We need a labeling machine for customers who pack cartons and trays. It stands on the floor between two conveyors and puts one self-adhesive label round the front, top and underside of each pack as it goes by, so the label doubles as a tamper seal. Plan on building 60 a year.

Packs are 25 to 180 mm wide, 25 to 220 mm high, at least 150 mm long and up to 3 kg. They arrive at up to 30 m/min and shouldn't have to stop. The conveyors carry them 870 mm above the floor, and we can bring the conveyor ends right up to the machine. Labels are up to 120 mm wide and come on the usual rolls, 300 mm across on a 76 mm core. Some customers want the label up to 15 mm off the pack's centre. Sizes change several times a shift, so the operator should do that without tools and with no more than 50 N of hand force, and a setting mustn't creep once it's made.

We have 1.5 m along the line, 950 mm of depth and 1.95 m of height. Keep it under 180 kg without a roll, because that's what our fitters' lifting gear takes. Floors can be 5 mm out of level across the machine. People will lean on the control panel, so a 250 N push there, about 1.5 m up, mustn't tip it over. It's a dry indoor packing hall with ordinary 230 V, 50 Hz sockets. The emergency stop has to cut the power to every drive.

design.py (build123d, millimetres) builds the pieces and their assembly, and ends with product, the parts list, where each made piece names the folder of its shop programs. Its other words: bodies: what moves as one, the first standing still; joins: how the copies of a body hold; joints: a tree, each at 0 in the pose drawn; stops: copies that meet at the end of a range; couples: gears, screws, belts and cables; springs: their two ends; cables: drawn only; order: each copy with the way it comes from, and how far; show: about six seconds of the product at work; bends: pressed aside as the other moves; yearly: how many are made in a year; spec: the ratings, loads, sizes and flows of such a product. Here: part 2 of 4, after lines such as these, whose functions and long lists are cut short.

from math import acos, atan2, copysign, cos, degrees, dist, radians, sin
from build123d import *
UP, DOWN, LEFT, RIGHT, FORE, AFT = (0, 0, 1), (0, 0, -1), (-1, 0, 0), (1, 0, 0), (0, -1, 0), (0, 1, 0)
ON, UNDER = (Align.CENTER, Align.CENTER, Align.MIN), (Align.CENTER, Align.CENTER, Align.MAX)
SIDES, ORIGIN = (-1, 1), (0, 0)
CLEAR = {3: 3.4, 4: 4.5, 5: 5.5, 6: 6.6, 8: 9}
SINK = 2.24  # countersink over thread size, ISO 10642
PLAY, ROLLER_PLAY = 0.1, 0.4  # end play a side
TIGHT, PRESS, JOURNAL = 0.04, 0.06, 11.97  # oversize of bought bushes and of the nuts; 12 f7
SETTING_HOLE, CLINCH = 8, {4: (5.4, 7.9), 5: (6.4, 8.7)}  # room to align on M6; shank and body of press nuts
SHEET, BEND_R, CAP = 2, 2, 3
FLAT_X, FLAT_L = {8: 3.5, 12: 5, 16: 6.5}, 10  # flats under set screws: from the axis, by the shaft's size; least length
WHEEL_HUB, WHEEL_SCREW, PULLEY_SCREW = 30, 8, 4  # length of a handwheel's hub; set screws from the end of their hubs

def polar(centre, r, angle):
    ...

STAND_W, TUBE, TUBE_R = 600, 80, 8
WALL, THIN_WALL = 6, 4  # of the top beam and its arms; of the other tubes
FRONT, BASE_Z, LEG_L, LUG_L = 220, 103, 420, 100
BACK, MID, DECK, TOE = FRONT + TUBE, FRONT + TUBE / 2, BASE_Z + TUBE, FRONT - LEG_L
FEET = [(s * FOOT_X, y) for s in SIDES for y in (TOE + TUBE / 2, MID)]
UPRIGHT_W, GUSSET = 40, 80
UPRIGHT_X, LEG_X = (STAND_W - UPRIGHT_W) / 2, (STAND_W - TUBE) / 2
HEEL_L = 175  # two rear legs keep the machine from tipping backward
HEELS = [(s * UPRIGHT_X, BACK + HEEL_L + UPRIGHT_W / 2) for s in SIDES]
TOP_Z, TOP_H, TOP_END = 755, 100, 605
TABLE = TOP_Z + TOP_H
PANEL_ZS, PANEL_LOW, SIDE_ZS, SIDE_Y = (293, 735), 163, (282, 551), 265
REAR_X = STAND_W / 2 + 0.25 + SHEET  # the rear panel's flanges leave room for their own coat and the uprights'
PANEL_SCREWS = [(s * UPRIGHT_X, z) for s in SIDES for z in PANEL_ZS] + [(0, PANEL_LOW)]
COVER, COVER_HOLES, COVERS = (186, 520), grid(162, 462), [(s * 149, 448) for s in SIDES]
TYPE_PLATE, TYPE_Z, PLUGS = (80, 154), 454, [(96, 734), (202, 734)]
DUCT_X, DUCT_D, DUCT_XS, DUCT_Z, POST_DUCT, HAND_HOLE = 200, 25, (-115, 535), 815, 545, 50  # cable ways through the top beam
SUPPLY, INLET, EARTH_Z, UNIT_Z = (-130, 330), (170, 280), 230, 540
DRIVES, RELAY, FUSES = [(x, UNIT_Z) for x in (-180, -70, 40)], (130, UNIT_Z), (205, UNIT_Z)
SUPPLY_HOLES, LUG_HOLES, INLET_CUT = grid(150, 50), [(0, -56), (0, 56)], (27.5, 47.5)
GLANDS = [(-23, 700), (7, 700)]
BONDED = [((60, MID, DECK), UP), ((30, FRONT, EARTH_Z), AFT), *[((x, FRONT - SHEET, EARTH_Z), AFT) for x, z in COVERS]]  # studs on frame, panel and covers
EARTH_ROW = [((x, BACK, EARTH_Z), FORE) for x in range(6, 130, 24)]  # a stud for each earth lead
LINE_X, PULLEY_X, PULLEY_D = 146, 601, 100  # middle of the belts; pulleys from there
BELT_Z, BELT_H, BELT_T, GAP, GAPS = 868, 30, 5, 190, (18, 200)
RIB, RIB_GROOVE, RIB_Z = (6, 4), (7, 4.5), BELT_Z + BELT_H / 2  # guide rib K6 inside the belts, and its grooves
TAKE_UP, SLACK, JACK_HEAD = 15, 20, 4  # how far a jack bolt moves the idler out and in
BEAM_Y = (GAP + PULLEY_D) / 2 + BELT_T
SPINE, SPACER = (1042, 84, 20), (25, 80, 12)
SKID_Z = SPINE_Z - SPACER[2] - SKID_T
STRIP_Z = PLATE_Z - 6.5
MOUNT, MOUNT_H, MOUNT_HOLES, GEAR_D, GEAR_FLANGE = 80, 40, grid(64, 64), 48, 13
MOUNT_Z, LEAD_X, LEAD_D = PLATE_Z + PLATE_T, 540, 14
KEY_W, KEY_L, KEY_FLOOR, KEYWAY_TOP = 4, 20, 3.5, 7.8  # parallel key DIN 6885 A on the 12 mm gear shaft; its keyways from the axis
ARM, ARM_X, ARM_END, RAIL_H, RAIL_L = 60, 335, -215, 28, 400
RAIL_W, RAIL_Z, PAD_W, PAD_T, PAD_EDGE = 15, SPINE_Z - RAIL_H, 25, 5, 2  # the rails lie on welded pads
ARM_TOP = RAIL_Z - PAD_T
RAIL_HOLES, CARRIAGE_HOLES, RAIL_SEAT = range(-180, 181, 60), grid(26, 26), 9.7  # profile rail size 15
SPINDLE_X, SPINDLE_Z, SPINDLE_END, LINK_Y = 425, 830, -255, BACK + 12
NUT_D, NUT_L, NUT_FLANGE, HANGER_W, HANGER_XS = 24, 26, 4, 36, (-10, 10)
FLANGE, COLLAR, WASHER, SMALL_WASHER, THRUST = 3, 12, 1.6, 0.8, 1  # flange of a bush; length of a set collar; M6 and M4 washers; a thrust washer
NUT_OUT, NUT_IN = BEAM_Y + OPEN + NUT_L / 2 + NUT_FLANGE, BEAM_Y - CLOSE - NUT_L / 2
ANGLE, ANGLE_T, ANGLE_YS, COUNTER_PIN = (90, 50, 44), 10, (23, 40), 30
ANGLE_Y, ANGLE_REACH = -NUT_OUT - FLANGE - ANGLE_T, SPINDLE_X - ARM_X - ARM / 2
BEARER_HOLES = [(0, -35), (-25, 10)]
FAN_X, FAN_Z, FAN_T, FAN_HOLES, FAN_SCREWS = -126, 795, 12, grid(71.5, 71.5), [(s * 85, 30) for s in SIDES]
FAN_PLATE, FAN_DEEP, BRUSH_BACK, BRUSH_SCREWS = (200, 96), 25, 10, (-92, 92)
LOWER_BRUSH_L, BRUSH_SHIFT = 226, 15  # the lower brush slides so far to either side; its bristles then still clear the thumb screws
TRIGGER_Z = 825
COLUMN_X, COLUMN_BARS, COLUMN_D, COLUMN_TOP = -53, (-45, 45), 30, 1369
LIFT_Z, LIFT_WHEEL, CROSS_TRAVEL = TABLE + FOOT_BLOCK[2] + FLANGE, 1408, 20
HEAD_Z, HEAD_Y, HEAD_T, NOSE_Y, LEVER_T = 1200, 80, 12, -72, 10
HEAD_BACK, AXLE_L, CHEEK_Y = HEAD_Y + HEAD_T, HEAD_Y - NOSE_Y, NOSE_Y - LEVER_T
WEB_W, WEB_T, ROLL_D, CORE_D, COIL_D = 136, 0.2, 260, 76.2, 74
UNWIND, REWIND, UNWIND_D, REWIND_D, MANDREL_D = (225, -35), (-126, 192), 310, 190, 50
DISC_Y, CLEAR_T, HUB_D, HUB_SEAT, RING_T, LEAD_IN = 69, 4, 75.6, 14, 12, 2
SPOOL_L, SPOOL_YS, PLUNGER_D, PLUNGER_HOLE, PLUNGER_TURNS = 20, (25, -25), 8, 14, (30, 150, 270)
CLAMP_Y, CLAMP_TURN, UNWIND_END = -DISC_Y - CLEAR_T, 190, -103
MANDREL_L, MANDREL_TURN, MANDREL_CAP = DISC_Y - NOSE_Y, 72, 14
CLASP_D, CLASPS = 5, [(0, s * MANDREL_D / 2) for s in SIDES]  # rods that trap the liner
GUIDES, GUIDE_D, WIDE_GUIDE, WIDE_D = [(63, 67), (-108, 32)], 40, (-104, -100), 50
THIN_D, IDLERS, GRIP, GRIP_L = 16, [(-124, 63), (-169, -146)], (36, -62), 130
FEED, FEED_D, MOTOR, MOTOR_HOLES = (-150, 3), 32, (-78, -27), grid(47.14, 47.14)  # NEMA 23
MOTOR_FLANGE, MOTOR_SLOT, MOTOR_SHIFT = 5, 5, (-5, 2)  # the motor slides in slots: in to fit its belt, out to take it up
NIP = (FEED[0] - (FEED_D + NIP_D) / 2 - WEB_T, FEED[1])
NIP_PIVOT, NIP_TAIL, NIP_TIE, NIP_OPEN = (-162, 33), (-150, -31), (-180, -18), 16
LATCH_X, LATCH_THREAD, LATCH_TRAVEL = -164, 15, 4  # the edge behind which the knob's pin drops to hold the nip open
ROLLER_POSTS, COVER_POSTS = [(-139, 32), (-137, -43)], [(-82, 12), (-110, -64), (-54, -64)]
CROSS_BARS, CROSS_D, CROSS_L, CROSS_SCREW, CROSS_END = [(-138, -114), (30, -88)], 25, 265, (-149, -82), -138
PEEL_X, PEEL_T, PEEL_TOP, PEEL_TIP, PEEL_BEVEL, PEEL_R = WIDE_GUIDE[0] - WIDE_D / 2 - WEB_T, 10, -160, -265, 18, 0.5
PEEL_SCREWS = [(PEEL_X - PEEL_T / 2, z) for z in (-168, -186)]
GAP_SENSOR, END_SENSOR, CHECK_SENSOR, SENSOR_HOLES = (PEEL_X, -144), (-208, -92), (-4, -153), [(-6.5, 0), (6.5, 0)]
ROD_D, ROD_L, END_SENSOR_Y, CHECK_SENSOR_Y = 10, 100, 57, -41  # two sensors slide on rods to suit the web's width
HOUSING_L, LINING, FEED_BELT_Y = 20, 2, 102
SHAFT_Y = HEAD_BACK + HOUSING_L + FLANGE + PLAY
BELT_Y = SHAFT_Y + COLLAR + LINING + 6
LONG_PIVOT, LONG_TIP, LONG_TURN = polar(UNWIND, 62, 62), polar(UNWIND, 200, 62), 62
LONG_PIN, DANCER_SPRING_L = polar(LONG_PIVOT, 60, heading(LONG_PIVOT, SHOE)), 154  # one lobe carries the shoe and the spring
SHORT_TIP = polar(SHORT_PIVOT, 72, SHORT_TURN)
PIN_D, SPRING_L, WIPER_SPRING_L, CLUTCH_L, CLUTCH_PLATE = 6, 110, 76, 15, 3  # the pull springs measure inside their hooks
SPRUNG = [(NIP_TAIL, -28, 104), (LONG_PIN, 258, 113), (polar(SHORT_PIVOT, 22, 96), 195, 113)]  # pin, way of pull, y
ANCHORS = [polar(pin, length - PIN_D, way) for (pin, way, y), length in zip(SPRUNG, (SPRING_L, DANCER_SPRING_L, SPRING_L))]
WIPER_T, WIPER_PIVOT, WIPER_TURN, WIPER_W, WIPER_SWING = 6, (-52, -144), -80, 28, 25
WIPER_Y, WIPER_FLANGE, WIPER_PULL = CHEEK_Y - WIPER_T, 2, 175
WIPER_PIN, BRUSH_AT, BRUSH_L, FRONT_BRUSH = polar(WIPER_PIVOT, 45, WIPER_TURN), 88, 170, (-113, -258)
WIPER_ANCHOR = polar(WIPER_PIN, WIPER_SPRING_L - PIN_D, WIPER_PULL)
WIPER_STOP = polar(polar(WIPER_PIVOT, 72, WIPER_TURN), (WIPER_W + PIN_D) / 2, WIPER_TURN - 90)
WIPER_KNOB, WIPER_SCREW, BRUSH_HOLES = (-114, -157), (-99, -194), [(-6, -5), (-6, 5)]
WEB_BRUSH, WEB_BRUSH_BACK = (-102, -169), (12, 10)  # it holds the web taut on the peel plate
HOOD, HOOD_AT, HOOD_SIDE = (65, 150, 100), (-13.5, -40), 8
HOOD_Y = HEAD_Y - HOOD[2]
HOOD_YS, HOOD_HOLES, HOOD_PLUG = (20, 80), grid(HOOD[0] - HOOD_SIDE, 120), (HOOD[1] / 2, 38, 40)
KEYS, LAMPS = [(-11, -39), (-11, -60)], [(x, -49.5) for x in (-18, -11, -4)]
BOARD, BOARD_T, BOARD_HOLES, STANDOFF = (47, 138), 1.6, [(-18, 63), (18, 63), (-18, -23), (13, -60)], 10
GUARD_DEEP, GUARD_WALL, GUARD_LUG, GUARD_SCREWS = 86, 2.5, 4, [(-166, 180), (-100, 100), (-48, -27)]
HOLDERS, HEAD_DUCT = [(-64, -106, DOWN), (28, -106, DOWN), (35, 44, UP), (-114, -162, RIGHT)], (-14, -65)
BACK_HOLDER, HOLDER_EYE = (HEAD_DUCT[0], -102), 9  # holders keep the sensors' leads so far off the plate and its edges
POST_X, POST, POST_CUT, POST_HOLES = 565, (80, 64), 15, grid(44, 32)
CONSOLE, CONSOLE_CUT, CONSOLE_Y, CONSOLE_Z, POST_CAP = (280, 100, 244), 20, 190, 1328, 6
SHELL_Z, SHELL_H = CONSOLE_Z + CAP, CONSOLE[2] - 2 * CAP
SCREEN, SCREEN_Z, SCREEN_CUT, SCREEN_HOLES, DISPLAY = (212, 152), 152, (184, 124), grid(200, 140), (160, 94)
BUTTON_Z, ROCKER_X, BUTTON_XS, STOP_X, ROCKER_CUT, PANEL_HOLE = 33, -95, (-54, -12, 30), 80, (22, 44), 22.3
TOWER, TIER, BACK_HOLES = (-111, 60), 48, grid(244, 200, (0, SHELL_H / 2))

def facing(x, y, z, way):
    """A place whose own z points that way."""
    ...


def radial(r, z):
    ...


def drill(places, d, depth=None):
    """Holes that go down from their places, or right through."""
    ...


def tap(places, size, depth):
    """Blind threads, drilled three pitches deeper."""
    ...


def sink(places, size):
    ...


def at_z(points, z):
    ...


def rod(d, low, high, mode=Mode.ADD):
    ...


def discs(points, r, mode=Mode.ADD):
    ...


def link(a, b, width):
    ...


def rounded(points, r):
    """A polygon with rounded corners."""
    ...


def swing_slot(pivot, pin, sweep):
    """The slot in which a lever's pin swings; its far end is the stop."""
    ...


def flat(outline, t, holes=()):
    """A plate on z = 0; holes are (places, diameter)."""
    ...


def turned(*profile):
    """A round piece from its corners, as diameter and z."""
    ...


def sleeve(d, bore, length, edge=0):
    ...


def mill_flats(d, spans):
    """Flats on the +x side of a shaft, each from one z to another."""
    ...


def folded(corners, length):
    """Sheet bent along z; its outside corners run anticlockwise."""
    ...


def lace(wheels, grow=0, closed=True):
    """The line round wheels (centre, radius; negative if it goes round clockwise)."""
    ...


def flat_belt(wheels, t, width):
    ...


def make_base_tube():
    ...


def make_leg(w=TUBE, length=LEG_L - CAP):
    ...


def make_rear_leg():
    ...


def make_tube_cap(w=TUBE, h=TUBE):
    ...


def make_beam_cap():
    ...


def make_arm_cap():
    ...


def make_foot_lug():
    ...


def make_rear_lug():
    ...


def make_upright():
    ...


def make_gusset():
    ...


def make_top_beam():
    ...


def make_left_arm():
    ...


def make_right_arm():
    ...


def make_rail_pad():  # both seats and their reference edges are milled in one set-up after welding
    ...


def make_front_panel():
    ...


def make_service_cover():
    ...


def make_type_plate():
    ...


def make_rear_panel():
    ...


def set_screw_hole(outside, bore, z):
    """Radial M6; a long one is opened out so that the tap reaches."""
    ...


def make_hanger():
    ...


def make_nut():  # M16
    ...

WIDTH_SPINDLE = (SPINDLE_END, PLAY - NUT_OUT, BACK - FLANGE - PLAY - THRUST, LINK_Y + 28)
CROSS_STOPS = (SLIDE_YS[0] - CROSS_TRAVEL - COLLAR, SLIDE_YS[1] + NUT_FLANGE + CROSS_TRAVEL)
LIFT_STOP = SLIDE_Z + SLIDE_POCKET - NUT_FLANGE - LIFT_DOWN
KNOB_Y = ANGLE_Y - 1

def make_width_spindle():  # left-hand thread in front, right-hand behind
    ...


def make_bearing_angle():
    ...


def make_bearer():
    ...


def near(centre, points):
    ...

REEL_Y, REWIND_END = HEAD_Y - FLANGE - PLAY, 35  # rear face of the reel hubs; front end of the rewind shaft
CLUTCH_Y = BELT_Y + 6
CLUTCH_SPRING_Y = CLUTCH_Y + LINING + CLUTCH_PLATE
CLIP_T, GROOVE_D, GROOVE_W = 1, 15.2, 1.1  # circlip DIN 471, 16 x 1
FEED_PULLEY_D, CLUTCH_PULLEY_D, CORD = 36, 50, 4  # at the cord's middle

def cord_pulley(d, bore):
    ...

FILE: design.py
def make_cord_pulley():
    with BuildPart() as pulley:
        add(cord_pulley(FEED_PULLEY_D, 12))
        rod(28, -12, 0)
        Hole(6)
        set_screw_hole(28, 12, -6)
    return pulley.part


def make_clutch_pulley():
    return cord_pulley(CLUTCH_PULLEY_D, 18)

def make_clutch_lining():
    return sleeve(28, 16.4, LINING)


def make_pressure_plate():
    with BuildSketch() as outline:
        Circle(14)
        with BuildSketch(mode=Mode.SUBTRACT):
            Circle(8.1)
            with Locations((FLAT_X[16] + 0.1, 0)):
                Rectangle(16, 16, align=(Align.MIN, Align.CENTER), mode=Mode.SUBTRACT)
    return flat(outline.sketch, CLUTCH_PLATE)


FEED_ROLL, FEED_FLATS = (NOSE_Y + FLANGE + 0.5, WEB_W / 2 + 1), [(FEED_BELT_Y + 5, BELT_Y - 6)]  # one flat for both pulleys


def make_feed_roller():  # knurled
    with BuildPart() as shaft:
        rod(JOURNAL, CHEEK_Y, CLUTCH_Y)
        chamfer(shaft.edges().filter_by(GeomType.CIRCLE), 0.5)
        rod(20, FEED_ROLL[1], REEL_Y)
        rod(FEED_D, *FEED_ROLL)
        mill_flats(12, FEED_FLATS)
    return shaft.part


def make_roller_plate():
    outline = rounded([(-130, -50), (-130, 42), (-171, 42), (-171, 22), (LATCH_X, 12), (LATCH_X, -40), (-154, -50)], 5)
    return flat(outline, LEVER_T, [([FEED], 18), (ROLLER_POSTS, CLEAR[6]), ([NIP_PIVOT], 5), ([NIP_TAIL], 7)])  # the shut nip leaves the knob's pin free


def make_nip_lever():
    with BuildPart() as lever:
        with BuildSketch():
            discs([(-153, 2)], 45)
            discs([(-134, 5)], 27, Mode.SUBTRACT)
            with Locations((-157, 0)):
                Rectangle(60, 100, align=(Align.MIN, Align.CENTER), mode=Mode.SUBTRACT)
            discs([(-159, 35.5)], 11)
            discs([NIP_TAIL], 11)
        extrude(amount=LEVER_T)
        drill([NIP_PIVOT], PIN_D + 0.05)
        drill([NIP_TAIL], 8)
        sink([(*NIP, LEVER_T)], 6)
        sink([(*NIP_TIE, LEVER_T)], 8)  # a tie bar makes the link and the lever one frame
    return lever.part


def make_nip_link():
    with BuildPart() as lever:
        with BuildSketch():
            link(NIP_PIVOT, NIP, 17)
            link(NIP, NIP_TIE, 24)
            link(NIP_TIE, NIP_TAIL, 17)
            discs([FEED], 14, Mode.SUBTRACT)
        extrude(amount=LEVER_T)
        drill([NIP_PIVOT], PIN_D + 0.05)
        drill([NIP_TAIL], 5)
        sink([facing(*NIP, 0, DOWN)], 6)
        sink([facing(*NIP_TIE, 0, DOWN)], 8)
    return lever.part


def make_motor_cover():
    with BuildSketch() as outline:
        add(rounded([(-118, -78), (-64, -78), (-58, -73), (-47, -73), (-47, 8), (-70, 8), (-76, 19), (-88, 19), (-94, 8), (-118, 8)], 3))
        discs([WIDE_GUIDE], 29.5, Mode.SUBTRACT)
        discs([GUIDES[1]], GUIDE_D / 2 + 1, Mode.SUBTRACT)
    return flat(outline.sketch, CAP, [(COVER_POSTS, CLEAR[6])])


def make_peel_plate():  # its nose is rounded and polished
    nose, height = (-PEEL_R, PEEL_R), PEEL_TOP - PEEL_TIP
    foot = polar(nose, PEEL_R, 180 + PEEL_BEVEL)
    top = polar(foot, (PEEL_T + foot[0]) / sin(radians(PEEL_BEVEL)), 90 + PEEL_BEVEL)
    with BuildPart() as plate:
        with BuildSketch():
            with BuildLine():
                Polyline((0, PEEL_R), (0, height), (-PEEL_T, height), top, foot)
                ThreePointArc(foot, (-PEEL_R, 0), (0, PEEL_R))
            make_face()
        extrude(amount=AXLE_L)
        tap([facing(-PEEL_T / 2, z - PEEL_TIP, end, way) for x, z in PEEL_SCREWS for end, way in ((0, DOWN), (AXLE_L, UP))], 5, 17)
    return plate.part


SMALL_PIN = 22


def make_peel_cheek():
    outline = rounded([(-179, -141), (-160, -187), (-140, -194), (-140, -236), (-128, -236), (-128, -194), (-122, -194), (-108, -201), (-92, -201),
                       (-92, -148), (-120, -148), (-134, -130), (-134, -53), (-165, -53), (-165, -128)], 4)
    with BuildPart() as cheek:
        add(flat(outline, LEVER_T, [([CROSS_SCREW], 18), ([IDLERS[1]], CLEAR[6]), (PEEL_SCREWS, CLEAR[5]),
                                    ([polar(CROSS_SCREW, SMALL_PIN, 90)], CLEAR[4]), ([WIPER_KNOB], 6), ([WIPER_SCREW, WIPER_ANCHOR], 5),
                                    ([(-134, z) for z in (-209, -220)], 4)]))
        sink([(*WEB_BRUSH, LEVER_T)], 5)  # under the wiper plate
    return cheek.part


def make_wiper_plate():
    with BuildSketch() as outline:
        add(rounded([(-126, -146), (-126, -208), (-120, -214), (-120, -266), (-106, -266), (-106, -206), (-62, -206), (-62, -225),
                     (-48, -225), (-48, -206), (-12, -206), (-12, -146)], 2))
        discs([WIPER_PIVOT, CHECK_SENSOR], 10)
        add(swing_slot(WIPER_PIVOT, WIPER_PIN, WIPER_SWING), mode=Mode.SUBTRACT)
    return flat(outline.sketch, WIPER_T, [([WIPER_PIVOT], 6), ([WIPER_STOP], 5), ([WIPER_KNOB, CHECK_SENSOR], CLEAR[6]),
                                          ([WIPER_SCREW, FRONT_BRUSH, (-82, WIPER_SCREW[1])], CLEAR[5])])


def make_wiper_arm():
    with BuildSketch() as outline:
        with Locations(((BRUSH_AT - 16) / 2, 0)):
            RectangleRounded(BRUSH_AT + 16, WIPER_W, 3)
    return flat(outline.sketch, LEVER_T, [([ORIGIN], 12), ([(dist(WIPER_PIVOT, WIPER_PIN), 0)], 5), (near((BRUSH_AT, 0), BRUSH_HOLES), CLEAR[4])])


HOOD_CORNERS = [(x * HOOD[1] / 2, y) for x, y in ((-1, HOOD[2]), (-1, 0), (1, 0), (1, HOOD[2]))]

def make_control_hood():  # its x stands upright, its z points to the left
    def face(points):
        return [facing(z, 0, HOOD[0] / 2 - x, FORE) for x, z in points]

    with BuildPart() as hood:
        add(folded(HOOD_CORNERS, HOOD[0]))
        drill(face(KEYS), 14)
        drill(face(LAMPS), 3.4)
        drill(face(BOARD_HOLES), 4.2)
        drill([facing(*HOOD_PLUG, RIGHT)], 8, SHEET)
        drill([facing(0, y, (HOOD[0] + s * (HOOD[0] - HOOD_SIDE)) / 2, RIGHT) for y in HOOD_YS for s in SIDES], CLEAR[4])
    return hood.part


def make_hood_side():
    half = HOOD[1] / 2 - SHEET
    with BuildPart() as side:
        with BuildSketch():
            with Locations((0, SHEET)):
                Rectangle(2 * half, HOOD[2] - SHEET, align=(Align.CENTER, Align.MIN))
        extrude(amount=HOOD_SIDE)
        fillet(side.edges().filter_by(Axis.Z).group_by(Axis.Y)[0], BEND_R + 1)
        tap([facing(s * half, y, HOOD_SIDE / 2, (s, 0, 0)) for y in HOOD_YS for s in SIDES], 4, 8)
        tap([facing(z, HOOD[2], HOOD_SIDE / 2, AFT) for x, z in HOOD_HOLES[:2]], 4, 10)
    return side.part


def make_controller_board():
    return flat(Rectangle(*BOARD), BOARD_T, [(BOARD_HOLES, 3.2)])


def make_belt_guard():  # closed all round both belts and the clutch
    def outline(inset):
        with BuildSketch() as shape:
            add(Face(lace([(FEED, 25 - inset), (REWIND, 33 - inset)])))
            link(FEED, MOTOR, 44 - 2 * inset)
        return shape.sketch

    outside, inside = outline(0), outline(GUARD_WALL)
    with BuildPart() as guard:
        extrude(outside, GUARD_DEEP, dir=UP)
        with BuildSketch(Plane.XY.offset(GUARD_DEEP)):
            for screw, root in zip(GUARD_SCREWS, (REWIND, (FEED[0], GUARD_SCREWS[1][1]), MOTOR)):
                link(screw, root, 14)
        extrude(amount=-GUARD_LUG)
        extrude(Pos(0, 0, GUARD_WALL) * inside, GUARD_DEEP, dir=UP, mode=Mode.SUBTRACT)
        drill(GUARD_SCREWS, CLEAR[4])
    return guard.part


def make_pull_spring():
    return sleeve(13, 9.8, SPRING_L)


def make_dancer_spring():
    return sleeve(15, 11.4, DANCER_SPRING_L)


def make_nip_spring():
    return sleeve(11, 8.2, SPRING_L)


def make_wiper_spring():
    return sleeve(11, 8.6, WIPER_SPRING_L)


def make_clutch_spring():
    return sleeve(22, 18, CLUTCH_L)


# Console

def chamfered(w, d, cut):
    return [(-w / 2, d), (-w / 2, cut), (cut - w / 2, 0), (w / 2 - cut, 0), (w / 2, cut), (w / 2, d)]


POST_CORNERS, POST_L = chamfered(POST[0], POST[1] / 2, POST_CUT), CONSOLE_Z - POST_CAP - TABLE
CONSOLE_OUTLINE = chamfered(*CONSOLE[:2], CONSOLE_CUT)
SHELL_CORNERS = [(28 - CONSOLE[0] / 2, CONSOLE[1]), *CONSOLE_OUTLINE, (CONSOLE[0] / 2 - 28, CONSOLE[1])]


def make_post_shell():
    return folded(POST_CORNERS, POST_L)


def make_post_cap():
    with BuildSketch() as outline:
        Rectangle(*POST)
        chamfer(outline.vertices(), POST_CUT)
    return flat(outline.sketch, POST_CAP, [([ORIGIN], DUCT_D), (POST_HOLES, 5)])


def make_console_shell():
    with BuildPart() as shell:
        add(folded(SHELL_CORNERS, SHELL_H))
        with BuildSketch(Plane.XZ):
            with Locations((0, SCREEN_Z)):
                Rectangle(*SCREEN_CUT)
                discs(SCREEN_HOLES, CLEAR[4] / 2)
            with Locations((ROCKER_X, BUTTON_Z)):
                Rectangle(*ROCKER_CUT)
            discs([(x, BUTTON_Z) for x in (*BUTTON_XS, STOP_X)], PANEL_HOLE / 2)
        extrude(amount=-SHEET, mode=Mode.SUBTRACT)
        drill([facing(x, CONSOLE[1], z, AFT) for x, z in BACK_HOLES], CLINCH[4][0], SHEET)
    return shell.part


def make_console_floor():
    post = (0, MID - CONSOLE_Y)
    return flat(rounded(CONSOLE_OUTLINE, BEND_R + SHEET), CAP, [([post], DUCT_D), (near(post, POST_HOLES), CLEAR[5])])


def make_console_top():
    with BuildSketch() as outline:
        add(rounded(CONSOLE_OUTLINE, BEND_R + SHEET))
        with Locations((0, 50)), GridLocations(10, 0, 16, 1):
            SlotOverall(30, 4, rotation=90, mode=Mode.SUBTRACT)
    return flat(outline.sketch, CAP, [([TOWER], PANEL_HOLE)])


def make_console_back():
    with BuildSketch() as outline:
        with Locations((0, SHELL_H / 2)):
            RectangleRounded(CONSOLE[0] - 8, CONSOLE[2], 3)
    return flat(outline.sketch, SHEET, [(BACK_HOLES, CLEAR[4])])


# Bought parts

LINK_ROOT, LINK_FACE, FEED_ROOT, FEED_FACE, TEETH_Z = 30.7, 17, 27.9, 11, 8.7
HEADS = {"ISO4762": {3: (5.5, 3), 4: (7, 4), 5: (8.5, 5), 6: (10, 6), 8: (13, 8)},
         "ISO7380": {3: (5.7, 1.65), 4: (7.6, 2.2), 5: (9.5, 2.75), 6: (10.5, 3.3), 8: (14, 4.4)}}
SCREWS = {
    "Panel screw with thread lock": "ISO7380 M6x12", "Cover screw with thread lock": "ISO7380 M5x8", "Side screw with thread lock": "ISO7380 M6x12",
    "Supply screw with thread lock": "ISO7380 M4x5", "Unit screw with thread lock": "ISO7380 M4x6", "Idler screw with thread lock": "ISO7380 M6x16",
    "Motor cover screw with thread lock": "ISO7380 M6x16", "Disc screw with thread lock": "ISO7380 M4x8",
    "Hood screw with thread lock": "ISO7380 M4x8", "Guard screw with thread lock": "ISO7380 M4x12", "Console screw with thread lock": "ISO7380 M5x8",
    "Back screw with thread lock": "ISO7380 M4x8", "Rail screw": "ISO4762 M4x20", "Carriage screw": "ISO4762 M4x20",
    "Hanger screw": "ISO4762 M6x25", "Strip screw": "ISO10642 M4x16", "Plate screw": "ISO10642 M6x20", "Skid screw": "ISO7380 M6x30",
    "Clamp screw": "ISO4762 M5x30", "Mount screw": "ISO4762 M6x60", "Angle screw": "ISO4762 M6x20", "Counter screw": "ISO7380 M4x16",
    "Fan plate screw": "ISO4762 M6x55", "Fan screw": "ISO7380 M4x35", "Sensor screw": "ISO7380 M4x20",
    "Foot screw": "ISO4762 M6x45", "Guide screw": "ISO4762 M8x25", "Post screw": "ISO4762 M6x25", "Front screw": "ISO7380 M6x20",
    "Nip screw with thread lock": "ISO10642 M6x20", "Peel screw": "ISO7380 M5x25", "Motor screw": "ISO7380 M4x25", "Ring screw": "ISO7380 M4x12",
    "Shoe screw": "ISO4762 M6x35", "Wiper screw": "ISO7380 M5x16", "Tie screw with thread lock": "ISO10642 M8x25", "Hood side screw": "ISO7380 M4x20",
    "Board screw": "ISO7380 M3x6", "Screen screw": "ISO7380 M4x6", "Hub set screw": "ISO4026 M6x10", "Bar set screw": "ISO4026 M6x10",
    "Collar set screw": "ISO4026 M6x6", "Pulley set screw": "ISO4026 M4x6", "Wheel set screw": "ISO4026 M6x8", "Drive set screw": "ISO4026 M6x10",
    "Bearer screw": "ISO4762 M6x20", "Trigger screw": "ISO7380 M4x20", "Wiper brush screw": "ISO7380 M4x16", "Dancer screw": "ISO4762 M6x25",
    "Bar screw": "ISO4762 M8x25", "Housing screw": "ISO7380 M5x20", "Sensor set screw": "ISO4026 M4x20", "Spacer screw": "ISO10642 M4x20",
    "Web brush screw": "ISO10642 M5x20"}


def make_screw(name):
    kind, size = SCREWS[name].split(" M")
    d, length = map(int, size.split("x"))
    with BuildPart() as screw:
        rod(d, -length, 0)
        head, top = HEADS.get(kind, {}).get(d, (0, 0))
        if kind == "ISO4762":
            rod(head, 0, top)
        elif kind == "ISO7380":
            add(turned((0, 0), (head, 0), (head, 0.2 * top), (0.8 * head, 0.7 * top), (0.5 * head, top), (0, top)))
        elif kind == "ISO10642":
            Cone(d / 2, SINK * d / 2, (SINK - 1) * d / 2, align=UNDER)
        with BuildSketch(Plane.XY.offset(top)):
            RegularPolygon(0.3 * d, 6)
        extrude(amount=-0.4 * d, mode=Mode.SUBTRACT)
    return screw.part


def make_jack_bolt():
    with BuildPart() as bolt:
        add(make_hex_nut(6, 10, JACK_HEAD))
        rod(6, -100, JACK_HEAD)
    return bolt.part


def make_shoulder_screw(d, length, size, thread, head, top):  # ISO 7379
    with BuildPart() as screw:
        rod(size, -thread, 0)
        rod(d, 0, length + 2 * PLAY)
        rod(head, length + 2 * PLAY, length + top)
        with BuildSketch(Plane.XY.offset(length + top)):
            RegularPolygon(0.29 * d, 6)
        extrude(amount=-0.4 * d, mode=Mode.SUBTRACT)
    return screw.part


def make_bush(bore, d, length, flange, t=FLANGE):
    return turned((bore, t - length), (d + TIGHT, t - length), (d + TIGHT, 0), (flange, 0), (flange, t), (bore, t))


def make_ball_plunger():
    with BuildPart() as plunger:
        rod(PLUNGER_D + TIGHT, -10, -1)
        with Locations((0, 0, (CORE_D - HUB_D) / 2 - 3.25)):
            Sphere(3.25)
    return plunger.part


def make_latch_body():
    with BuildPart() as body:
        add(make_hex_nut(8, 10, 5))
        rod(8, -LATCH_THREAD, 5)
        Hole(2.03)
    return body.part


def make_latch_knob():
    tip = -LATCH_THREAD - LATCH_TRAVEL
    return turned((0, tip), (3.4, tip), (4, tip + 0.3), (4, 5.3), (11, 5.3), (11, 10), (18, 15), (18, 19), (14, 22.3), (0, 22.3))


def make_grip_belt():
    wheels = [((s * PULLEY_X, 0), PULLEY_D / 2) for s in SIDES]
    with BuildPart() as belt:
        add(flat_belt(wheels, BELT_T, BELT_H))
        with Locations((0, 0, (BELT_H - RIB[0]) / 2)):
            add(flat_belt([(p, r - RIB[1]) for p, r in wheels], RIB[1], RIB[0]))
    return belt.part


def make_press_nut(size):
    shank, body = CLINCH[size]
    return turned((size, -0.9), (shank, -0.9), (shank, 0), (body, 0), (body, 2), (size, 2))


def make_circlip():
    with BuildPart() as clip:
        with BuildSketch():
            discs([(0, 0.4)], 9.4)
            with Locations((0, -9)):
                Rectangle(10, 4)  # lugs
            Circle(GROOVE_D / 2, mode=Mode.SUBTRACT)
            Rectangle(3.3, 12, align=(Align.CENTER, Align.MAX), mode=Mode.SUBTRACT)
            discs([(s * 3.4, -9) for s in SIDES], 0.85, Mode.SUBTRACT)
        extrude(amount=CLIP_T)
    return clip.part


def make_hex_nut(size, flats, h):
    with BuildPart() as nut:
        with BuildSketch():
            RegularPolygon(flats / 2, 6, major_radius=False)
        extrude(amount=h)
        Hole(size / 2)
    return nut.part


def make_collar():  # DIN 705
    with BuildPart() as collar:
        add(sleeve(28, 16, COLLAR))
        set_screw_hole(28, 16, COLLAR / 2)
    return collar.part


def make_foot_stud():  # locked by a thin nut under the lug
    with BuildPart() as stud:
        rod(16, 35, 135)
        with BuildSketch(Plane.XY.offset(26)):
            RegularPolygon(12, 6, major_radius=False)
        extrude(amount=9)
        rod(12, 6, 26)
    return stud.part


def make_foot_pad():
    return turned((0, 0), (75, 0), (75, 5), (66, 12), (40, 24), (12, 24), (12, 6), (0, 6))


def rail_section(play):
    side = RAIL_W / 2 + play
    half = [(side, -play), (side, 7), (side - 2, 8.7), (side - 2, 10.2), (side, 12), (side, 15 + play)]
    return Plane.XZ * Polygon(*half, *[(-x, z) for x, z in half[::-1]], align=None, mode=Mode.PRIVATE)


def make_rail():
    section = rail_section(0)
    with BuildPart() as rail:
        extrude(section, RAIL_L / 2, both=True)
        with Locations(*[(0, y, 15) for y in RAIL_HOLES]):
            CounterBoreHole(2.25, 3.75, 15 - RAIL_SEAT)
    return rail.part


def make_rail_carriage():
    section = rail_section(0.05)
    with BuildPart() as carriage:
        with Locations((0, 0, RAIL_H)):
            Box(34, 61.4, RAIL_H - 4.3, align=UNDER)
        extrude(section, 31, both=True, mode=Mode.SUBTRACT)
        drill(at_z(CARRIAGE_HOLES, RAIL_H), 4, 5)
    return carriage.part


def make_gearhead():
    with BuildPart() as gear:
        with BuildSketch():
            RectangleRounded(MOUNT, MOUNT, 4)
        extrude(amount=GEAR_FLANGE)
        drill(MOUNT_HOLES, CLEAR[6])
        rod(GEAR_D, 2 - MOUNT_H, 0)
        rod(12.06, 2 - MOUNT_H, -10, Mode.SUBTRACT)
    return gear.part


def make_drive_key():
    with BuildPart() as key:
        with BuildSketch():
            SlotOverall(KEY_L, KEY_W)
        extrude(amount=KEY_W)
    return key.part


def make_gear_shaft():
    with BuildPart() as shaft:
        rod(12, 0, MOUNT_Z + MOUNT_H - 10 - BELT_Z)
        with Locations(radial(KEY_FLOOR, BELT_H / 2)):
            add(make_drive_key(), mode=Mode.SUBTRACT)
    return shaft.part


def make_belt_motor():
    with BuildPart() as motor:
        Box(58, 58, 38, align=ON)
        chamfer(motor.edges().filter_by(Axis.Z), 8)
        with Locations((-34, 0, 30)):
            Box(12, 20, 14)  # plug
    return motor.part


def make_feed_motor():
    with BuildPart() as motor:
        Box(56.4, 56.4, 76, align=UNDER)
        chamfer(motor.edges().filter_by(Axis.Z), 4)
        with Locations((0, 0, -MOTOR_FLANGE)), GridLocations(56.4, 56.4, 2, 2):
            Box(19, 19, 71, align=UNDER, mode=Mode.SUBTRACT)
        rod(38.1, 0, 1.6)
        rod(8.06, -20, 2, Mode.SUBTRACT)
        drill(MOTOR_HOLES, 5.1)
    return motor.part


def make_motor_shaft():
    with BuildPart() as shaft:
        rod(8, -20, 21)
        mill_flats(8, [(6, 21)])
    return shaft.part


def make_timing_pulley(root, flange, face, hub, bore):
    with BuildPart() as pulley:
        rod(hub, 0, TEETH_Z)
        rod(flange, TEETH_Z - 1.2, TEETH_Z)
        rod(root, TEETH_Z, TEETH_Z + face)
        rod(flange, TEETH_Z + face, TEETH_Z + face + 1.2)
        Hole(bore / 2)
        drill([radial(hub / 2, PULLEY_SCREW)], 4, hub / 2)
    return pulley.part


def make_cord():
    path = lace([(FEED, FEED_PULLEY_D / 2), (REWIND, CLUTCH_PULLEY_D / 2)])
    with BuildPart() as cord:
        with BuildSketch(Plane(path @ 0, z_dir=path % 0)):
            Circle(CORD / 2)
        sweep(path=path)
    return cord.part


def make_handwheel(d):
    """Two spokes and a crank handle; the hub's end lies on z = 0."""
    rim = d / 16
    with BuildPart() as wheel:
        rod(30, 0, WHEEL_HUB)
        with Locations((0, 0, 26)):
            Torus(d / 2 - rim, rim)
        with BuildSketch(Plane.XY.offset(22)):
            Circle(d / 2 - rim)
            Rectangle(d, d / 3, mode=Mode.INTERSECT)
        extrude(amount=7)
        with Locations((d / 3, 0, 29)):
            add(turned((0, 0), (10, 0), (10, 12), (d / 6, 16), (d / 6, 44), (d / 10, 48), (0, 48)))
        Hole(6)
        set_screw_hole(30, 12, WHEEL_SCREW)
    return wheel.part


def make_knob():
    with BuildPart() as knob:
        add(turned((12, 0), (38, 0), (40, 4), (40, 38), (30, 44), (30, 70), (24, 74), (0, 74), (0, 70), (12, 70)))
        set_screw_hole(40, 12, WHEEL_SCREW)
    return knob.part


def make_counter(w, reach, t, pin):
    with BuildPart() as counter:
        with BuildSketch():
            Circle(w / 2)
            Rectangle(reach, w, align=(Align.MIN, Align.CENTER))
        extrude(amount=t)
        fillet(counter.edges().filter_by(Axis.Z).group_by(Axis.X)[-1], w / 4)
        Hole(6.2)
        drill([facing(pin, 0, 0, DOWN)], 4, 10)
    return counter.part


def make_fan_frame():
    with BuildPart() as frame:
        with BuildSketch(Plane.XY, Plane.XY.offset(FAN_DEEP - 4)):
            RectangleRounded(80, 80, 4)
        extrude(amount=4)
        rod(79.6, 0, FAN_DEEP)
        with Locations(*FAN_HOLES):
            Cylinder(3.5, FAN_DEEP, align=ON)
        rod(76.4, 0, 22, Mode.SUBTRACT)
        with BuildSketch(Plane.XY.offset(22)):  # finger guard
            for r in (38, 27):
                Circle(r)
                Circle(r - 8, mode=Mode.SUBTRACT)
            Rectangle(80, 4, mode=Mode.SUBTRACT)
        extrude(amount=3, mode=Mode.SUBTRACT)
        drill(FAN_HOLES, 4.3)
        rod(6, 8, 22)
    return frame.part


def make_fan_rotor():
    with BuildPart() as rotor:
        rod(35, 2, 21.8)
        with Locations((0, 0, 12)), PolarLocations(26, 7):
            Box(21, 18, 1.2, rotation=(45, 0, 0))
        rod(6.06, 7.8, 22, Mode.SUBTRACT)
    return rotor.part


def make_block(size, places=(), d=0, depth=None, centre=ORIGIN):
    """The case of a small bought unit, on z = 0."""
    with BuildPart() as block:
        with Locations(centre):
            Box(*size, align=ON)
        if places:
            drill([facing(x, y, 0, DOWN) for x, y in places], d, depth)
    return block.part


def make_led():
    return turned((0, -4), (0.6, -4), (0.6, 0), (3.8, 0), (3.8, 1), (3, 1), (3, 4), (1.6, 5.1), (0, 5.1))


def make_gap_sensor():
    with BuildPart() as fork:
        add(make_block((24, 12, 92), SENSOR_HOLES, 4, 10))
        with Locations((0, 0, 11)):
            Box(3, 12, 81, align=ON, mode=Mode.SUBTRACT)
    return fork.part


def rod_sensor(size, centre, lens):
    """A sensor that a set screw from above locks on its rod."""
    with BuildPart() as sensor:
        add(make_block(size, centre=centre))
        Hole(ROD_D / 2 + 0.05)
        drill([facing(0, 0, size[2] / 2, FORE)], 4, size[1])
        with Locations(lens):
            Cylinder(5, 3, align=ON)
    return sensor.part


def make_end_sensor():  # it looks at the liner on its way up to the nip
    with BuildPart() as sensor:
        add(rod_sensor((34, 34, 24), ORIGIN, facing(17, 0, 12, RIGHT)))
        with Locations((-9, 9, 24), (9, 9, 24)):
            Cylinder(6, 10, align=ON)
    return sensor.part


def make_check_sensor():  # it looks at the label on the peel plate
    return rod_sensor((16, 60, 14), (0, -19), facing(-8, -38, 7, LEFT))


def make_lugged_unit(w, h):
    with BuildPart() as unit:
        add(make_block((w, 124, 2), LUG_HOLES, CLEAR[4]))
        Box(w, 100, h, align=ON)
    return unit.part


def make_snap_unit(rim, cut, depth, well):
    """A panel unit that snaps into sheet; its rim lies on z = 0."""
    with BuildPart() as unit:
        with BuildSketch():
            RectangleRounded(*rim, 3)
        extrude(amount=3)
        Box(cut[0] - 0.3, cut[1] - 0.3, depth, align=UNDER)
        with BuildSketch(Plane.XZ):
            Polygon(*[(s * (cut[0] / 2 + x), z - SHEET) for s in SIDES for x, z in ((0.5, 0), (-0.2, -6))[::s]], align=None)
        extrude(amount=4, both=True)
        with Locations((0, 0, 3)):
            Box(*well, align=UNDER, mode=Mode.SUBTRACT)
    return unit.part


def make_rocker():
    with BuildPart() as rocker:
        with BuildSketch(Plane.YZ):
            Polygon((-15, -3), (15, -3), (15, 8), (0, 4.5), (-15, 4), align=None)
        extrude(amount=8, both=True)
    return rocker.part


def make_screen_case():
    with BuildPart() as case:
        with BuildSketch():
            RectangleRounded(*SCREEN, 3)
        extrude(amount=6)
        chamfer(case.edges().group_by(Axis.Z)[-1], 2)
        Box(SCREEN_CUT[0] - 1, SCREEN_CUT[1] - 1, 36, align=UNDER)
        drill([facing(x, y, 0, DOWN) for x, y in SCREEN_HOLES], 4, 5)
        with Locations((0, 0, 6)):
            Box(*DISPLAY, 2, align=UNDER, mode=Mode.SUBTRACT)
    return case.part


def make_button_body(rim, h):
    return turned((0, -34), (20, -34), (20, -14), (22, -14), (22, 0), (rim, 0), (rim, h - 1), (rim - 2, h), (20.1, h), (20.1, -6), (0, -6))


def make_stop_head():
    return turned((0, -1), (20, -1), (20, 18), (40, 18), (40, 28), (34, 34), (20, 37), (0, 37))


def make_tower_core():
    with BuildPart() as core:
        rod(22, -14, 0)
        rod(20, 0, 3 * TIER + 16)
        rod(50, 0, 16)
        for k in (1, 2, 3):
            rod(50, k * TIER + 6, k * TIER + 16)
    return core.part


def make_cable_holder():
    with BuildPart() as holder:
        rod(5, -8, 0)
        rod(12, 0, 15)
        drill([facing(0, 0, HOLDER_EYE, FORE)], 7)
    return holder.part


def make_thumb_screw():
    return turned((0, -16), (4, -16), (4, 0), (8, 0), (8, 6), (16, 6), (16, 9.5), (0, 9.5))


def make_sensor_knob():  # glued on the outer end of a set screw
    return turned((4, -6), (12, -6), (12, 2), (0, 2), (0, 0), (4, 0))

def make_lower_brush():  # its slots let it follow the label to either side
    with BuildPart() as back:
        add(make_block((FAN_T, LOWER_BRUSH_L, BRUSH_BACK)))
        with BuildSketch():
            for y in BRUSH_SCREWS:
                link((0, y - BRUSH_SHIFT), (0, y + BRUSH_SHIFT), CLEAR[4])
        extrude(amount=BRUSH_BACK, mode=Mode.SUBTRACT)
    return back.part


def make_wing_knob():
    with BuildPart() as knob:
        rod(6, -15, 0)
        with BuildSketch() as wings:
            RegularPolygon(17, 3, rotation=180)
            fillet(wings.vertices(), 3)
        extrude(amount=12)
    return knob.part


def make_key():
    with BuildPart() as key:
        Box(12, 12, 4, align=ON)
        rod(13, 6, STANDOFF + 2)
        rod(4, 4, 6)
    return key.part

def make_plug(d, t):
    return turned((0, 0), (d - 3, 0), (d - 3, -t - 7), (d - 1, -t - 7), (d + 0.8, -t), (d - 0.2, -t), (d - 0.2, 0), (d + 4.5, 0), (d + 3, 1.2), (0, 1.2))


def make_gland():
    with BuildPart() as gland:
        add(turned((8, -8), (16, -8), (16, 0), (15.2, 0), (15.2, 5.5), (21.2, 5.5), (21.2, 19), (15.2, 25), (8, 25)))
        add(make_hex_nut(8, 19, 3.5))
    return gland.part


def make_web_bristles():  # they are 2 longer than their room, and lie bent the way the web runs
    with BuildPart() as bristles:
        with Locations((PEEL_X, WEB_BRUSH[1])):
            Box(WEB_BRUSH[0] - WEB_BRUSH_BACK[0] / 2 - PEEL_X, 8, WEB_W, align=(Align.MIN, Align.CENTER, Align.CENTER))
    return bristles.part


def make_wiper_brush():  # both upper wiping brushes are screwed on, and are cut from strip to the width of the label; the lower one slides under thumb screws
    with BuildPart() as back:
        with Locations((BRUSH_AT, 0, LEVER_T)):
            Box(12, WIPER_W, BRUSH_L, align=(Align.MIN, Align.CENTER, Align.MAX))
        with Locations((BRUSH_AT, 0, 0)):
            Box(12, 18, 12, align=(Align.MAX, Align.CENTER, Align.MAX))
        drill(near((BRUSH_AT, 0), BRUSH_HOLES), 4, 9)
    return back.part


def web(*wheels):
    """A paper strip laced round wheels; each is its centre and diameter, negative if the strip goes round clockwise."""
    half = WEB_T / 2
    edges = [lace([(p, d / 2 + (half if d > 0 else -half)) for p, d in wheels], s * half, False) for s in SIDES]
    ends = [Edge.make_line(*[edge @ t for edge in edges]) for t in (0, 1)]
    with BuildPart() as strip:
        extrude(Face(Wire([*edges[0].edges(), *edges[1].edges(), *ends])), WEB_W / 2, both=True)
    return strip.part


PEEL_EDGE = ((PEEL_X - PEEL_R, PEEL_TIP + PEEL_R), -2 * PEEL_R)


def make_label_web():
    return web((UNWIND, -ROLL_D), (GUIDES[0], -GUIDE_D), (LONG_TIP, THIN_D), (GUIDES[1], GUIDE_D), (WIDE_GUIDE, WIDE_D), PEEL_EDGE)


def make_liner():
    return web(PEEL_EDGE, (IDLERS[1], -THIN_D), (FEED, -FEED_D), (ROLLER_POSTS[0], 10), (IDLERS[0], -THIN_D), (SHORT_TIP, THIN_D), (REWIND, -COIL_D))


def make_liner_coil():
    bore = lace([wheel for p in CLASPS for wheel in ((ORIGIN, MANDREL_D / 2), (p, CLASP_D / 2))])
    return flat(Face(Wire.make_circle(COIL_D / 2), [bore]), WEB_W)


def make_grommet(hole, t):
    return turned((hole - 6, -t - 2), (hole + 1, -t - 2), (hole + 3, -t), (hole, -t), (hole, 0), (hole + 6, 0), (hole + 6, 2), (hole - 6, 2))


# Places

def front(x, y, z, turn=0):
    """Its z points to the viewer, its y up."""
    return Location((x, y, z), (90, 0, turn))


def rear(x, y, z, turn=0):
    return Location((x, y, z), (-90, 0, -turn))


def standing(x, y, z, side):
    """As front, or turned half round about the upright."""
    return Location(Plane((x, y, z), (side, 0, 0), (0, -side, 0)))


def fore(p, y, turn=0):
    return front(p[0], y, HEAD_Z + p[1], turn)


def aft(p, y, turn=0):
    return rear(p[0], y, HEAD_Z + p[1], turn)


def each(places, piece):
    return [place * piece for place in places]


def screws(name, places):
    return each(places, make_screw(name))


def on(bases, points, z):
    return [base * Pos(*p, z) for base in bases for p in points]


def below(bases, points, z):
    return [base * facing(*p, z, DOWN) for base in bases for p in points]


def across(bases, r, z):
    return [base * radial(r, z) for base in bases]


SPINDLE_XS, ARM_XS = [LINE_X + s * SPINDLE_X for s in SIDES], [LINE_X + s * ARM_X for s in SIDES]
REELS, ROLLER_AXES = [UNWIND, REWIND], GUIDES + [WIDE_GUIDE]
NIP_Y, LEVER_Y = HEAD_Y - PLAY - LEVER_T, CHEEK_Y - PLAY
SPRING_ENDS = [(polar(pin, -PIN_D / 2, way), polar(anchor, PIN_D / 2, way), y)  # the hooks bear on the far sides of the pins
               for (pin, way, y), anchor in zip(SPRUNG + [(WIPER_PIN, WIPER_PULL, -66)], ANCHORS + [WIPER_ANCHOR])]

if __name__ == "__main__":
    beams = [Pos(LINE_X, k * BEAM_Y) for k in SIDES]
    drives, idlers = on(beams, [(PULLEY_X, 0)], 0), on(beams, [(-PULLEY_X, 0)], 0)
    idler_wheels = [p * facing(0, 0, z, way) for p in idlers for z, way in ((BELT_Z, UP), (BELT_Z + BELT_H, DOWN))]
    idler_holes = [p * facing(0, 0, z, way) for p in idlers for z, way in ((SKID_Z, DOWN), (MOUNT_Z, UP))]
    strips = [standing(LINE_X, k * (BEAM_Y - SPINE[1] / 2), STRIP_Z, k) for k in SIDES]
    width_collars = [rear(x, NUT_IN - COLLAR, SPINDLE_Z) for x in SPINDLE_XS]
    link_pulleys = [rear(x, LINK_Y, SPINDLE_Z, 90) for x in SPINDLE_XS]
    bearers = [standing(x, BACK + (1 + s) * LEVER_T / 2, SPINDLE_Z, s) for s, x in zip(SIDES, SPINDLE_XS)]
    knob = front(SPINDLE_XS[1], KNOB_Y, SPINDLE_Z, 90)
    wheels = [front(SPINDLE_XS[0], SPINDLE_END + WHEEL_HUB, SPINDLE_Z, 90), Pos(COLUMN_X, MID, LIFT_WHEEL), fore(CROSS_SCREW, CROSS_END + WHEEL_HUB)]
    fan = Location(Plane((FAN_X, 0, FAN_Z), AFT, RIGHT))
    trigger = Location(Plane((ARM_XS[0] - ARM / 2, 0, TRIGGER_Z), AFT, LEFT))
    low_brush = Pos(FAN_X + FAN_T / 2, 0, FAN_Z + FAN_PLATE[1] / 2)
    units = [front(x, BACK, z) for x, z in DRIVES + [RELAY, FUSES]]
    studs = [facing(*p, way) for p, way in BONDED + EARTH_ROW]
    panel_holes = [front(x, FRONT - SHEET, z) for x, z in PANEL_SCREWS]
    angle_holes = [facing(x + s * (ARM / 2 + ANGLE_T), ANGLE_Y + y, SPINDLE_Z, (s, 0, 0)) for s, x in zip(SIDES, ARM_XS) for y in ANGLE_YS]
    bearer_holes = [rear(x + s * u, BACK + LEVER_T, SPINDLE_Z + v) for s, x in zip(SIDES, SPINDLE_XS) for u, v in BEARER_HOLES]
    column = Pos(COLUMN_X, MID)
    collars = width_collars + [column * Pos(0, 0, LIFT_STOP - COLLAR), fore(CROSS_SCREW, REEL_Y)] + [aft(CROSS_SCREW, y) for y in CROSS_STOPS] + [
        aft(REWIND, y) for y in (SHAFT_Y, CLUTCH_SPRING_Y + CLUTCH_L)]
    hubs, drum = [fore(UNWIND, DISC_Y), fore(REWIND, DISC_Y, MANDREL_TURN)], aft(UNWIND, SHAFT_Y)
    spools = [fore(UNWIND, y) for y in SPOOL_YS]
    clamp = fore(UNWIND, CLAMP_Y, CLAMP_TURN)
    latch = fore(NIP_TAIL, LEVER_Y - LATCH_THREAD - 0.4)
    sensors = [fore(END_SENSOR, END_SENSOR_Y), fore(CHECK_SENSOR, CHECK_SENSOR_Y)]
    sensor_screws = [sensor * facing(0, ROD_D / 2 + 20, z, AFT) for sensor, z in zip(sensors, (12, 7))]
    feed_pulleys = [aft(MOTOR, FEED_BELT_Y - FEED_FACE / 2 - TEETH_Z), fore(FEED, FEED_BELT_Y + FEED_FACE / 2 + TEETH_Z)]
    cord_wheel = aft(FEED, BELT_Y - 6)
    wiper = fore(WIPER_PIVOT, WIPER_Y - PLAY - WIPER_FLANGE, WIPER_TURN)
    pivots, washer = [fore(NIP_PIVOT, HEAD_Y), fore(NIP_PIVOT, CHEEK_Y)], sleeve(12, 6.4, WASHER)
    hood = Location(Plane((HOOD_AT[0] + HOOD[0] / 2, HOOD_Y, HEAD_Z + HOOD_AT[1]), UP, LEFT))
    holders = [Location(Plane((x, HEAD_Y + HEAD_T / 2, HEAD_Z + z), Vector(AFT).cross(Vector(way)), way)) for x, z, way in HOLDERS]
    board = fore(HOOD_AT, HOOD_Y + STANDOFF + BOARD_T)
    console, panel = Pos(POST_X, CONSOLE_Y), front(POST_X, CONSOLE_Y, SHELL_Z)
    buttons = on([panel], [(x, BUTTON_Z) for x in (*BUTTON_XS, STOP_X)], 0)
    screen, rocker = panel * Pos(0, SCREEN_Z), panel * Pos(ROCKER_X, BUTTON_Z)
    tower = console * Pos(*TOWER, CONSOLE_Z + CONSOLE[2])
    small_bush, reel_bush, nut = make_bush(12.01, 18, 12, 24), make_bush(16.04, 22, 16, 28), make_nut()
    short_pin, middle_pin, long_pin = [make_shoulder_screw(PIN_D, length, 5, 9.5, 10, 4.5) for length in (12, 16, 30)]
    wheel_cap, lens, button, button_cap = sleeve(26, 0, 1.5), sleeve(50, 20, TIER - 10), make_button_body(29, 4), sleeve(20, 0, 11)
    springs = [facing(a[0], y, HEAD_Z + a[1], (b[0] - a[0], 0, b[1] - a[1])) for a, b, y in SPRING_ENDS]

    assembly = Compound(children=[
        Pos(0, MID, DECK - TUBE / 2) * make_base_tube(),  # Base tube-1
        *each([Pos(s * LEG_X, FRONT, DECK - TUBE / 2) for s in SIDES], make_leg()),  # Leg
        *each([front(s * LEG_X, TOE + CAP, DECK - TUBE / 2) for s in SIDES], make_tube_cap()),  # Tube cap
        *each([Location((x, y, BASE_Z), 180 * (x < 0)) for x, y in FEET], make_foot_lug()),  # Foot lug
        *each([Pos(s * UPRIGHT_X, BACK + HEEL_L, DECK - TUBE / 2) for s in SIDES], make_rear_leg()),  # Rear leg
        *each([Pos(*p, BASE_Z) for p in HEELS], make_rear_lug()),  # Rear lug
        *each([Pos(s * UPRIGHT_X, MID, DECK) for s in SIDES], make_upright()),  # Upright
        *each([Location(Plane((s * UPRIGHT_X + UPRIGHT_W / 2, FRONT, DECK), FORE, LEFT)) for s in SIDES], make_gusset()),  # Gusset
        Pos(0, MID, TOP_Z) * make_top_beam(),  # Top beam-1
        *each([Location((x, MID, TOP_Z + TOP_H / 2), (0, 90, 0)) for x in (-STAND_W / 2, TOP_END - CAP)], make_beam_cap()),  # Beam cap
        Pos(ARM_XS[0], 0, ARM_TOP) * make_left_arm(),  # Left arm-1
        Pos(ARM_XS[1], 0, ARM_TOP) * make_right_arm(),  # Right arm-1
        *each([front(x, ARM_END + CAP, ARM_TOP - ARM / 2) for x in ARM_XS], make_arm_cap()),  # Arm cap
        *each([Pos(x, 0, ARM_TOP) for x in ARM_XS], make_rail_pad()),  # Rail pad
        *each([Location((POST_X, MID + s * POST[1] / 2, TABLE), 180 * (s > 0)) for s in SIDES], make_post_shell()),  # Post shell
        Pos(POST_X, MID, CONSOLE_Z - POST_CAP) * make_post_cap(),  # Post cap-1
        *each([Pos(*p) for p in FEET + HEELS], make_foot_stud()),  # Foot stud
        *each([Pos(*p) for p in FEET + HEELS], make_foot_pad()),  # Foot pad
        *each([facing(*p, BASE_Z, DOWN) for p in FEET + HEELS], make_hex_nut(16, 24, 8)),  # Foot nut
        front(0, FRONT, 0) * make_front_panel(),  # Front panel-1
        *each(panel_holes, washer),  # Panel washer
        *screws("Panel screw with thread lock", on(panel_holes, [ORIGIN], WASHER)),  # Panel screw with thread lock
        *each([front(x, FRONT - SHEET, z) for x, z in COVERS], make_service_cover()),  # Service cover
        *each(below([front(x, FRONT, z) for x, z in COVERS], COVER_HOLES, 0), make_press_nut(5)),  # Press nut
        *screws("Cover screw with thread lock", on([front(x, FRONT - SHEET, z) for x, z in COVERS], COVER_HOLES, SHEET)),  # Cover screw with thread lock
        front(0, FRONT - SHEET, TYPE_Z) * make_type_plate(),  # Type plate-1
        *each([front(x, FRONT - SHEET, z) for x, z in PLUGS], make_plug(22, SHEET)),  # Hole plug
        facing(POST_DUCT, MID, TOP_Z, DOWN) * make_plug(HAND_HOLE, WALL),  # Hand hole plug-1
        Pos(0, BACK + SHEET, DECK + 1) * make_rear_panel(),  # Rear panel-1
        *screws("Side screw with thread lock", [facing(s * REAR_X, SIDE_Y, z, (s, 0, 0)) for s in SIDES for z in SIDE_ZS]),  # Side screw with thread lock
        front(SUPPLY[0], BACK, SUPPLY[1]) * make_block((215, 115, 30), SUPPLY_HOLES, 4, 4),  # Power supply-1
        *screws("Supply screw with thread lock", [rear(x, BACK + SHEET, z) for x, z in near(SUPPLY, SUPPLY_HOLES)]),  # Supply screw with thread lock
        *each(units[:3], make_lugged_unit(76, 34)),  # Stepper drive
        units[3] * make_lugged_unit(24, 70),  # Safety relay-1
        units[4] * make_lugged_unit(70, 45),  # Fuse block-1
        *each(below(units, LUG_HOLES, -SHEET) + on([panel], BACK_HOLES, SHEET - CONSOLE[1]), make_press_nut(4)),  # Small press nut
        *screws("Unit screw with thread lock", on(units, LUG_HOLES, 2)),  # Unit screw with thread lock
        rear(INLET[0], BACK + SHEET, INLET[1]) * make_snap_unit((31, 51.5), INLET_CUT, 30, (24, 17, 18)),  # Mains inlet-1
        *each(studs, turned((0, 0), (6.5, 0), (6.5, 0.8), (5, 0.8), (5, 12), (0, 12))),  # Weld stud
        *each(on(studs, [ORIGIN], 0.8), sleeve(10, 5.3, 0.6)),  # Toothed washer
        *each(on(studs, [ORIGIN], 1.4), make_hex_nut(5, 8, 4.7)),  # Earth nut
        *each([rear(x, BACK + SHEET, z) for x, z in GLANDS], make_gland()),  # Cable gland
        *each([front(x, BACK, z) for x, z in GLANDS], make_hex_nut(16, 22, 5)),  # Gland nut
        *each([front(x, FRONT, DUCT_Z) for x in DUCT_XS] + [facing(x, MID, z, DOWN) for x, z in ((DUCT_X, TOP_Z), (POST_DUCT, TABLE - WALL))], make_grommet(DUCT_D, WALL)),  # Grommet

        *each([Pos(x, 0, RAIL_Z) for x in ARM_XS], make_rail()),  # Rail
        *screws("Rail screw", [Pos(x, y, RAIL_Z + RAIL_SEAT) for y in RAIL_HOLES for x in ARM_XS]),  # Rail screw
        *each(on(beams, [(s * ARM_X, 0) for s in SIDES], RAIL_Z), make_rail_carriage()),  # Rail carriage
        *each([rear(x, 0, SPINDLE_Z, 90) for x in SPINDLE_XS], make_width_spindle()),  # Width spindle
        *each([rear(x, WIDTH_SPINDLE[2], SPINDLE_Z) for x in SPINDLE_XS], sleeve(18, 12.1, THRUST)),  # Thrust washer

        *each([front(x, k * BEAM_Y + NUT_L / 2, SPINDLE_Z) for k in SIDES for x in SPINDLE_XS], make_hanger()),  # Hanger
        *each([front(x, -BEAM_Y - NUT_L / 2, SPINDLE_Z) for x in SPINDLE_XS], nut),  # Left-hand nut
        *each([rear(x, BEAM_Y + NUT_L / 2, SPINDLE_Z) for x in SPINDLE_XS], nut),  # Spindle nut
        *each([Location((x + s * ARM / 2, ANGLE_Y, SPINDLE_Z), (0, 180 * (s < 0), 0)) for s, x in zip(SIDES, ARM_XS)], make_bearing_angle()),  # Bearing angle
        *each(angle_holes, washer),  # Angle washer
        *screws("Angle screw", on(angle_holes, [ORIGIN], WASHER)),  # Angle screw
        *each(bearers, make_bearer()),  # Bearer
        *each(bearer_holes, washer),  # Bearer washer
        *screws("Bearer screw", on(bearer_holes, [ORIGIN], WASHER)),  # Bearer screw
        *each([rear(x, ANGLE_Y + ANGLE_T, SPINDLE_Z) for x in SPINDLE_XS], small_bush),  # Angle bush
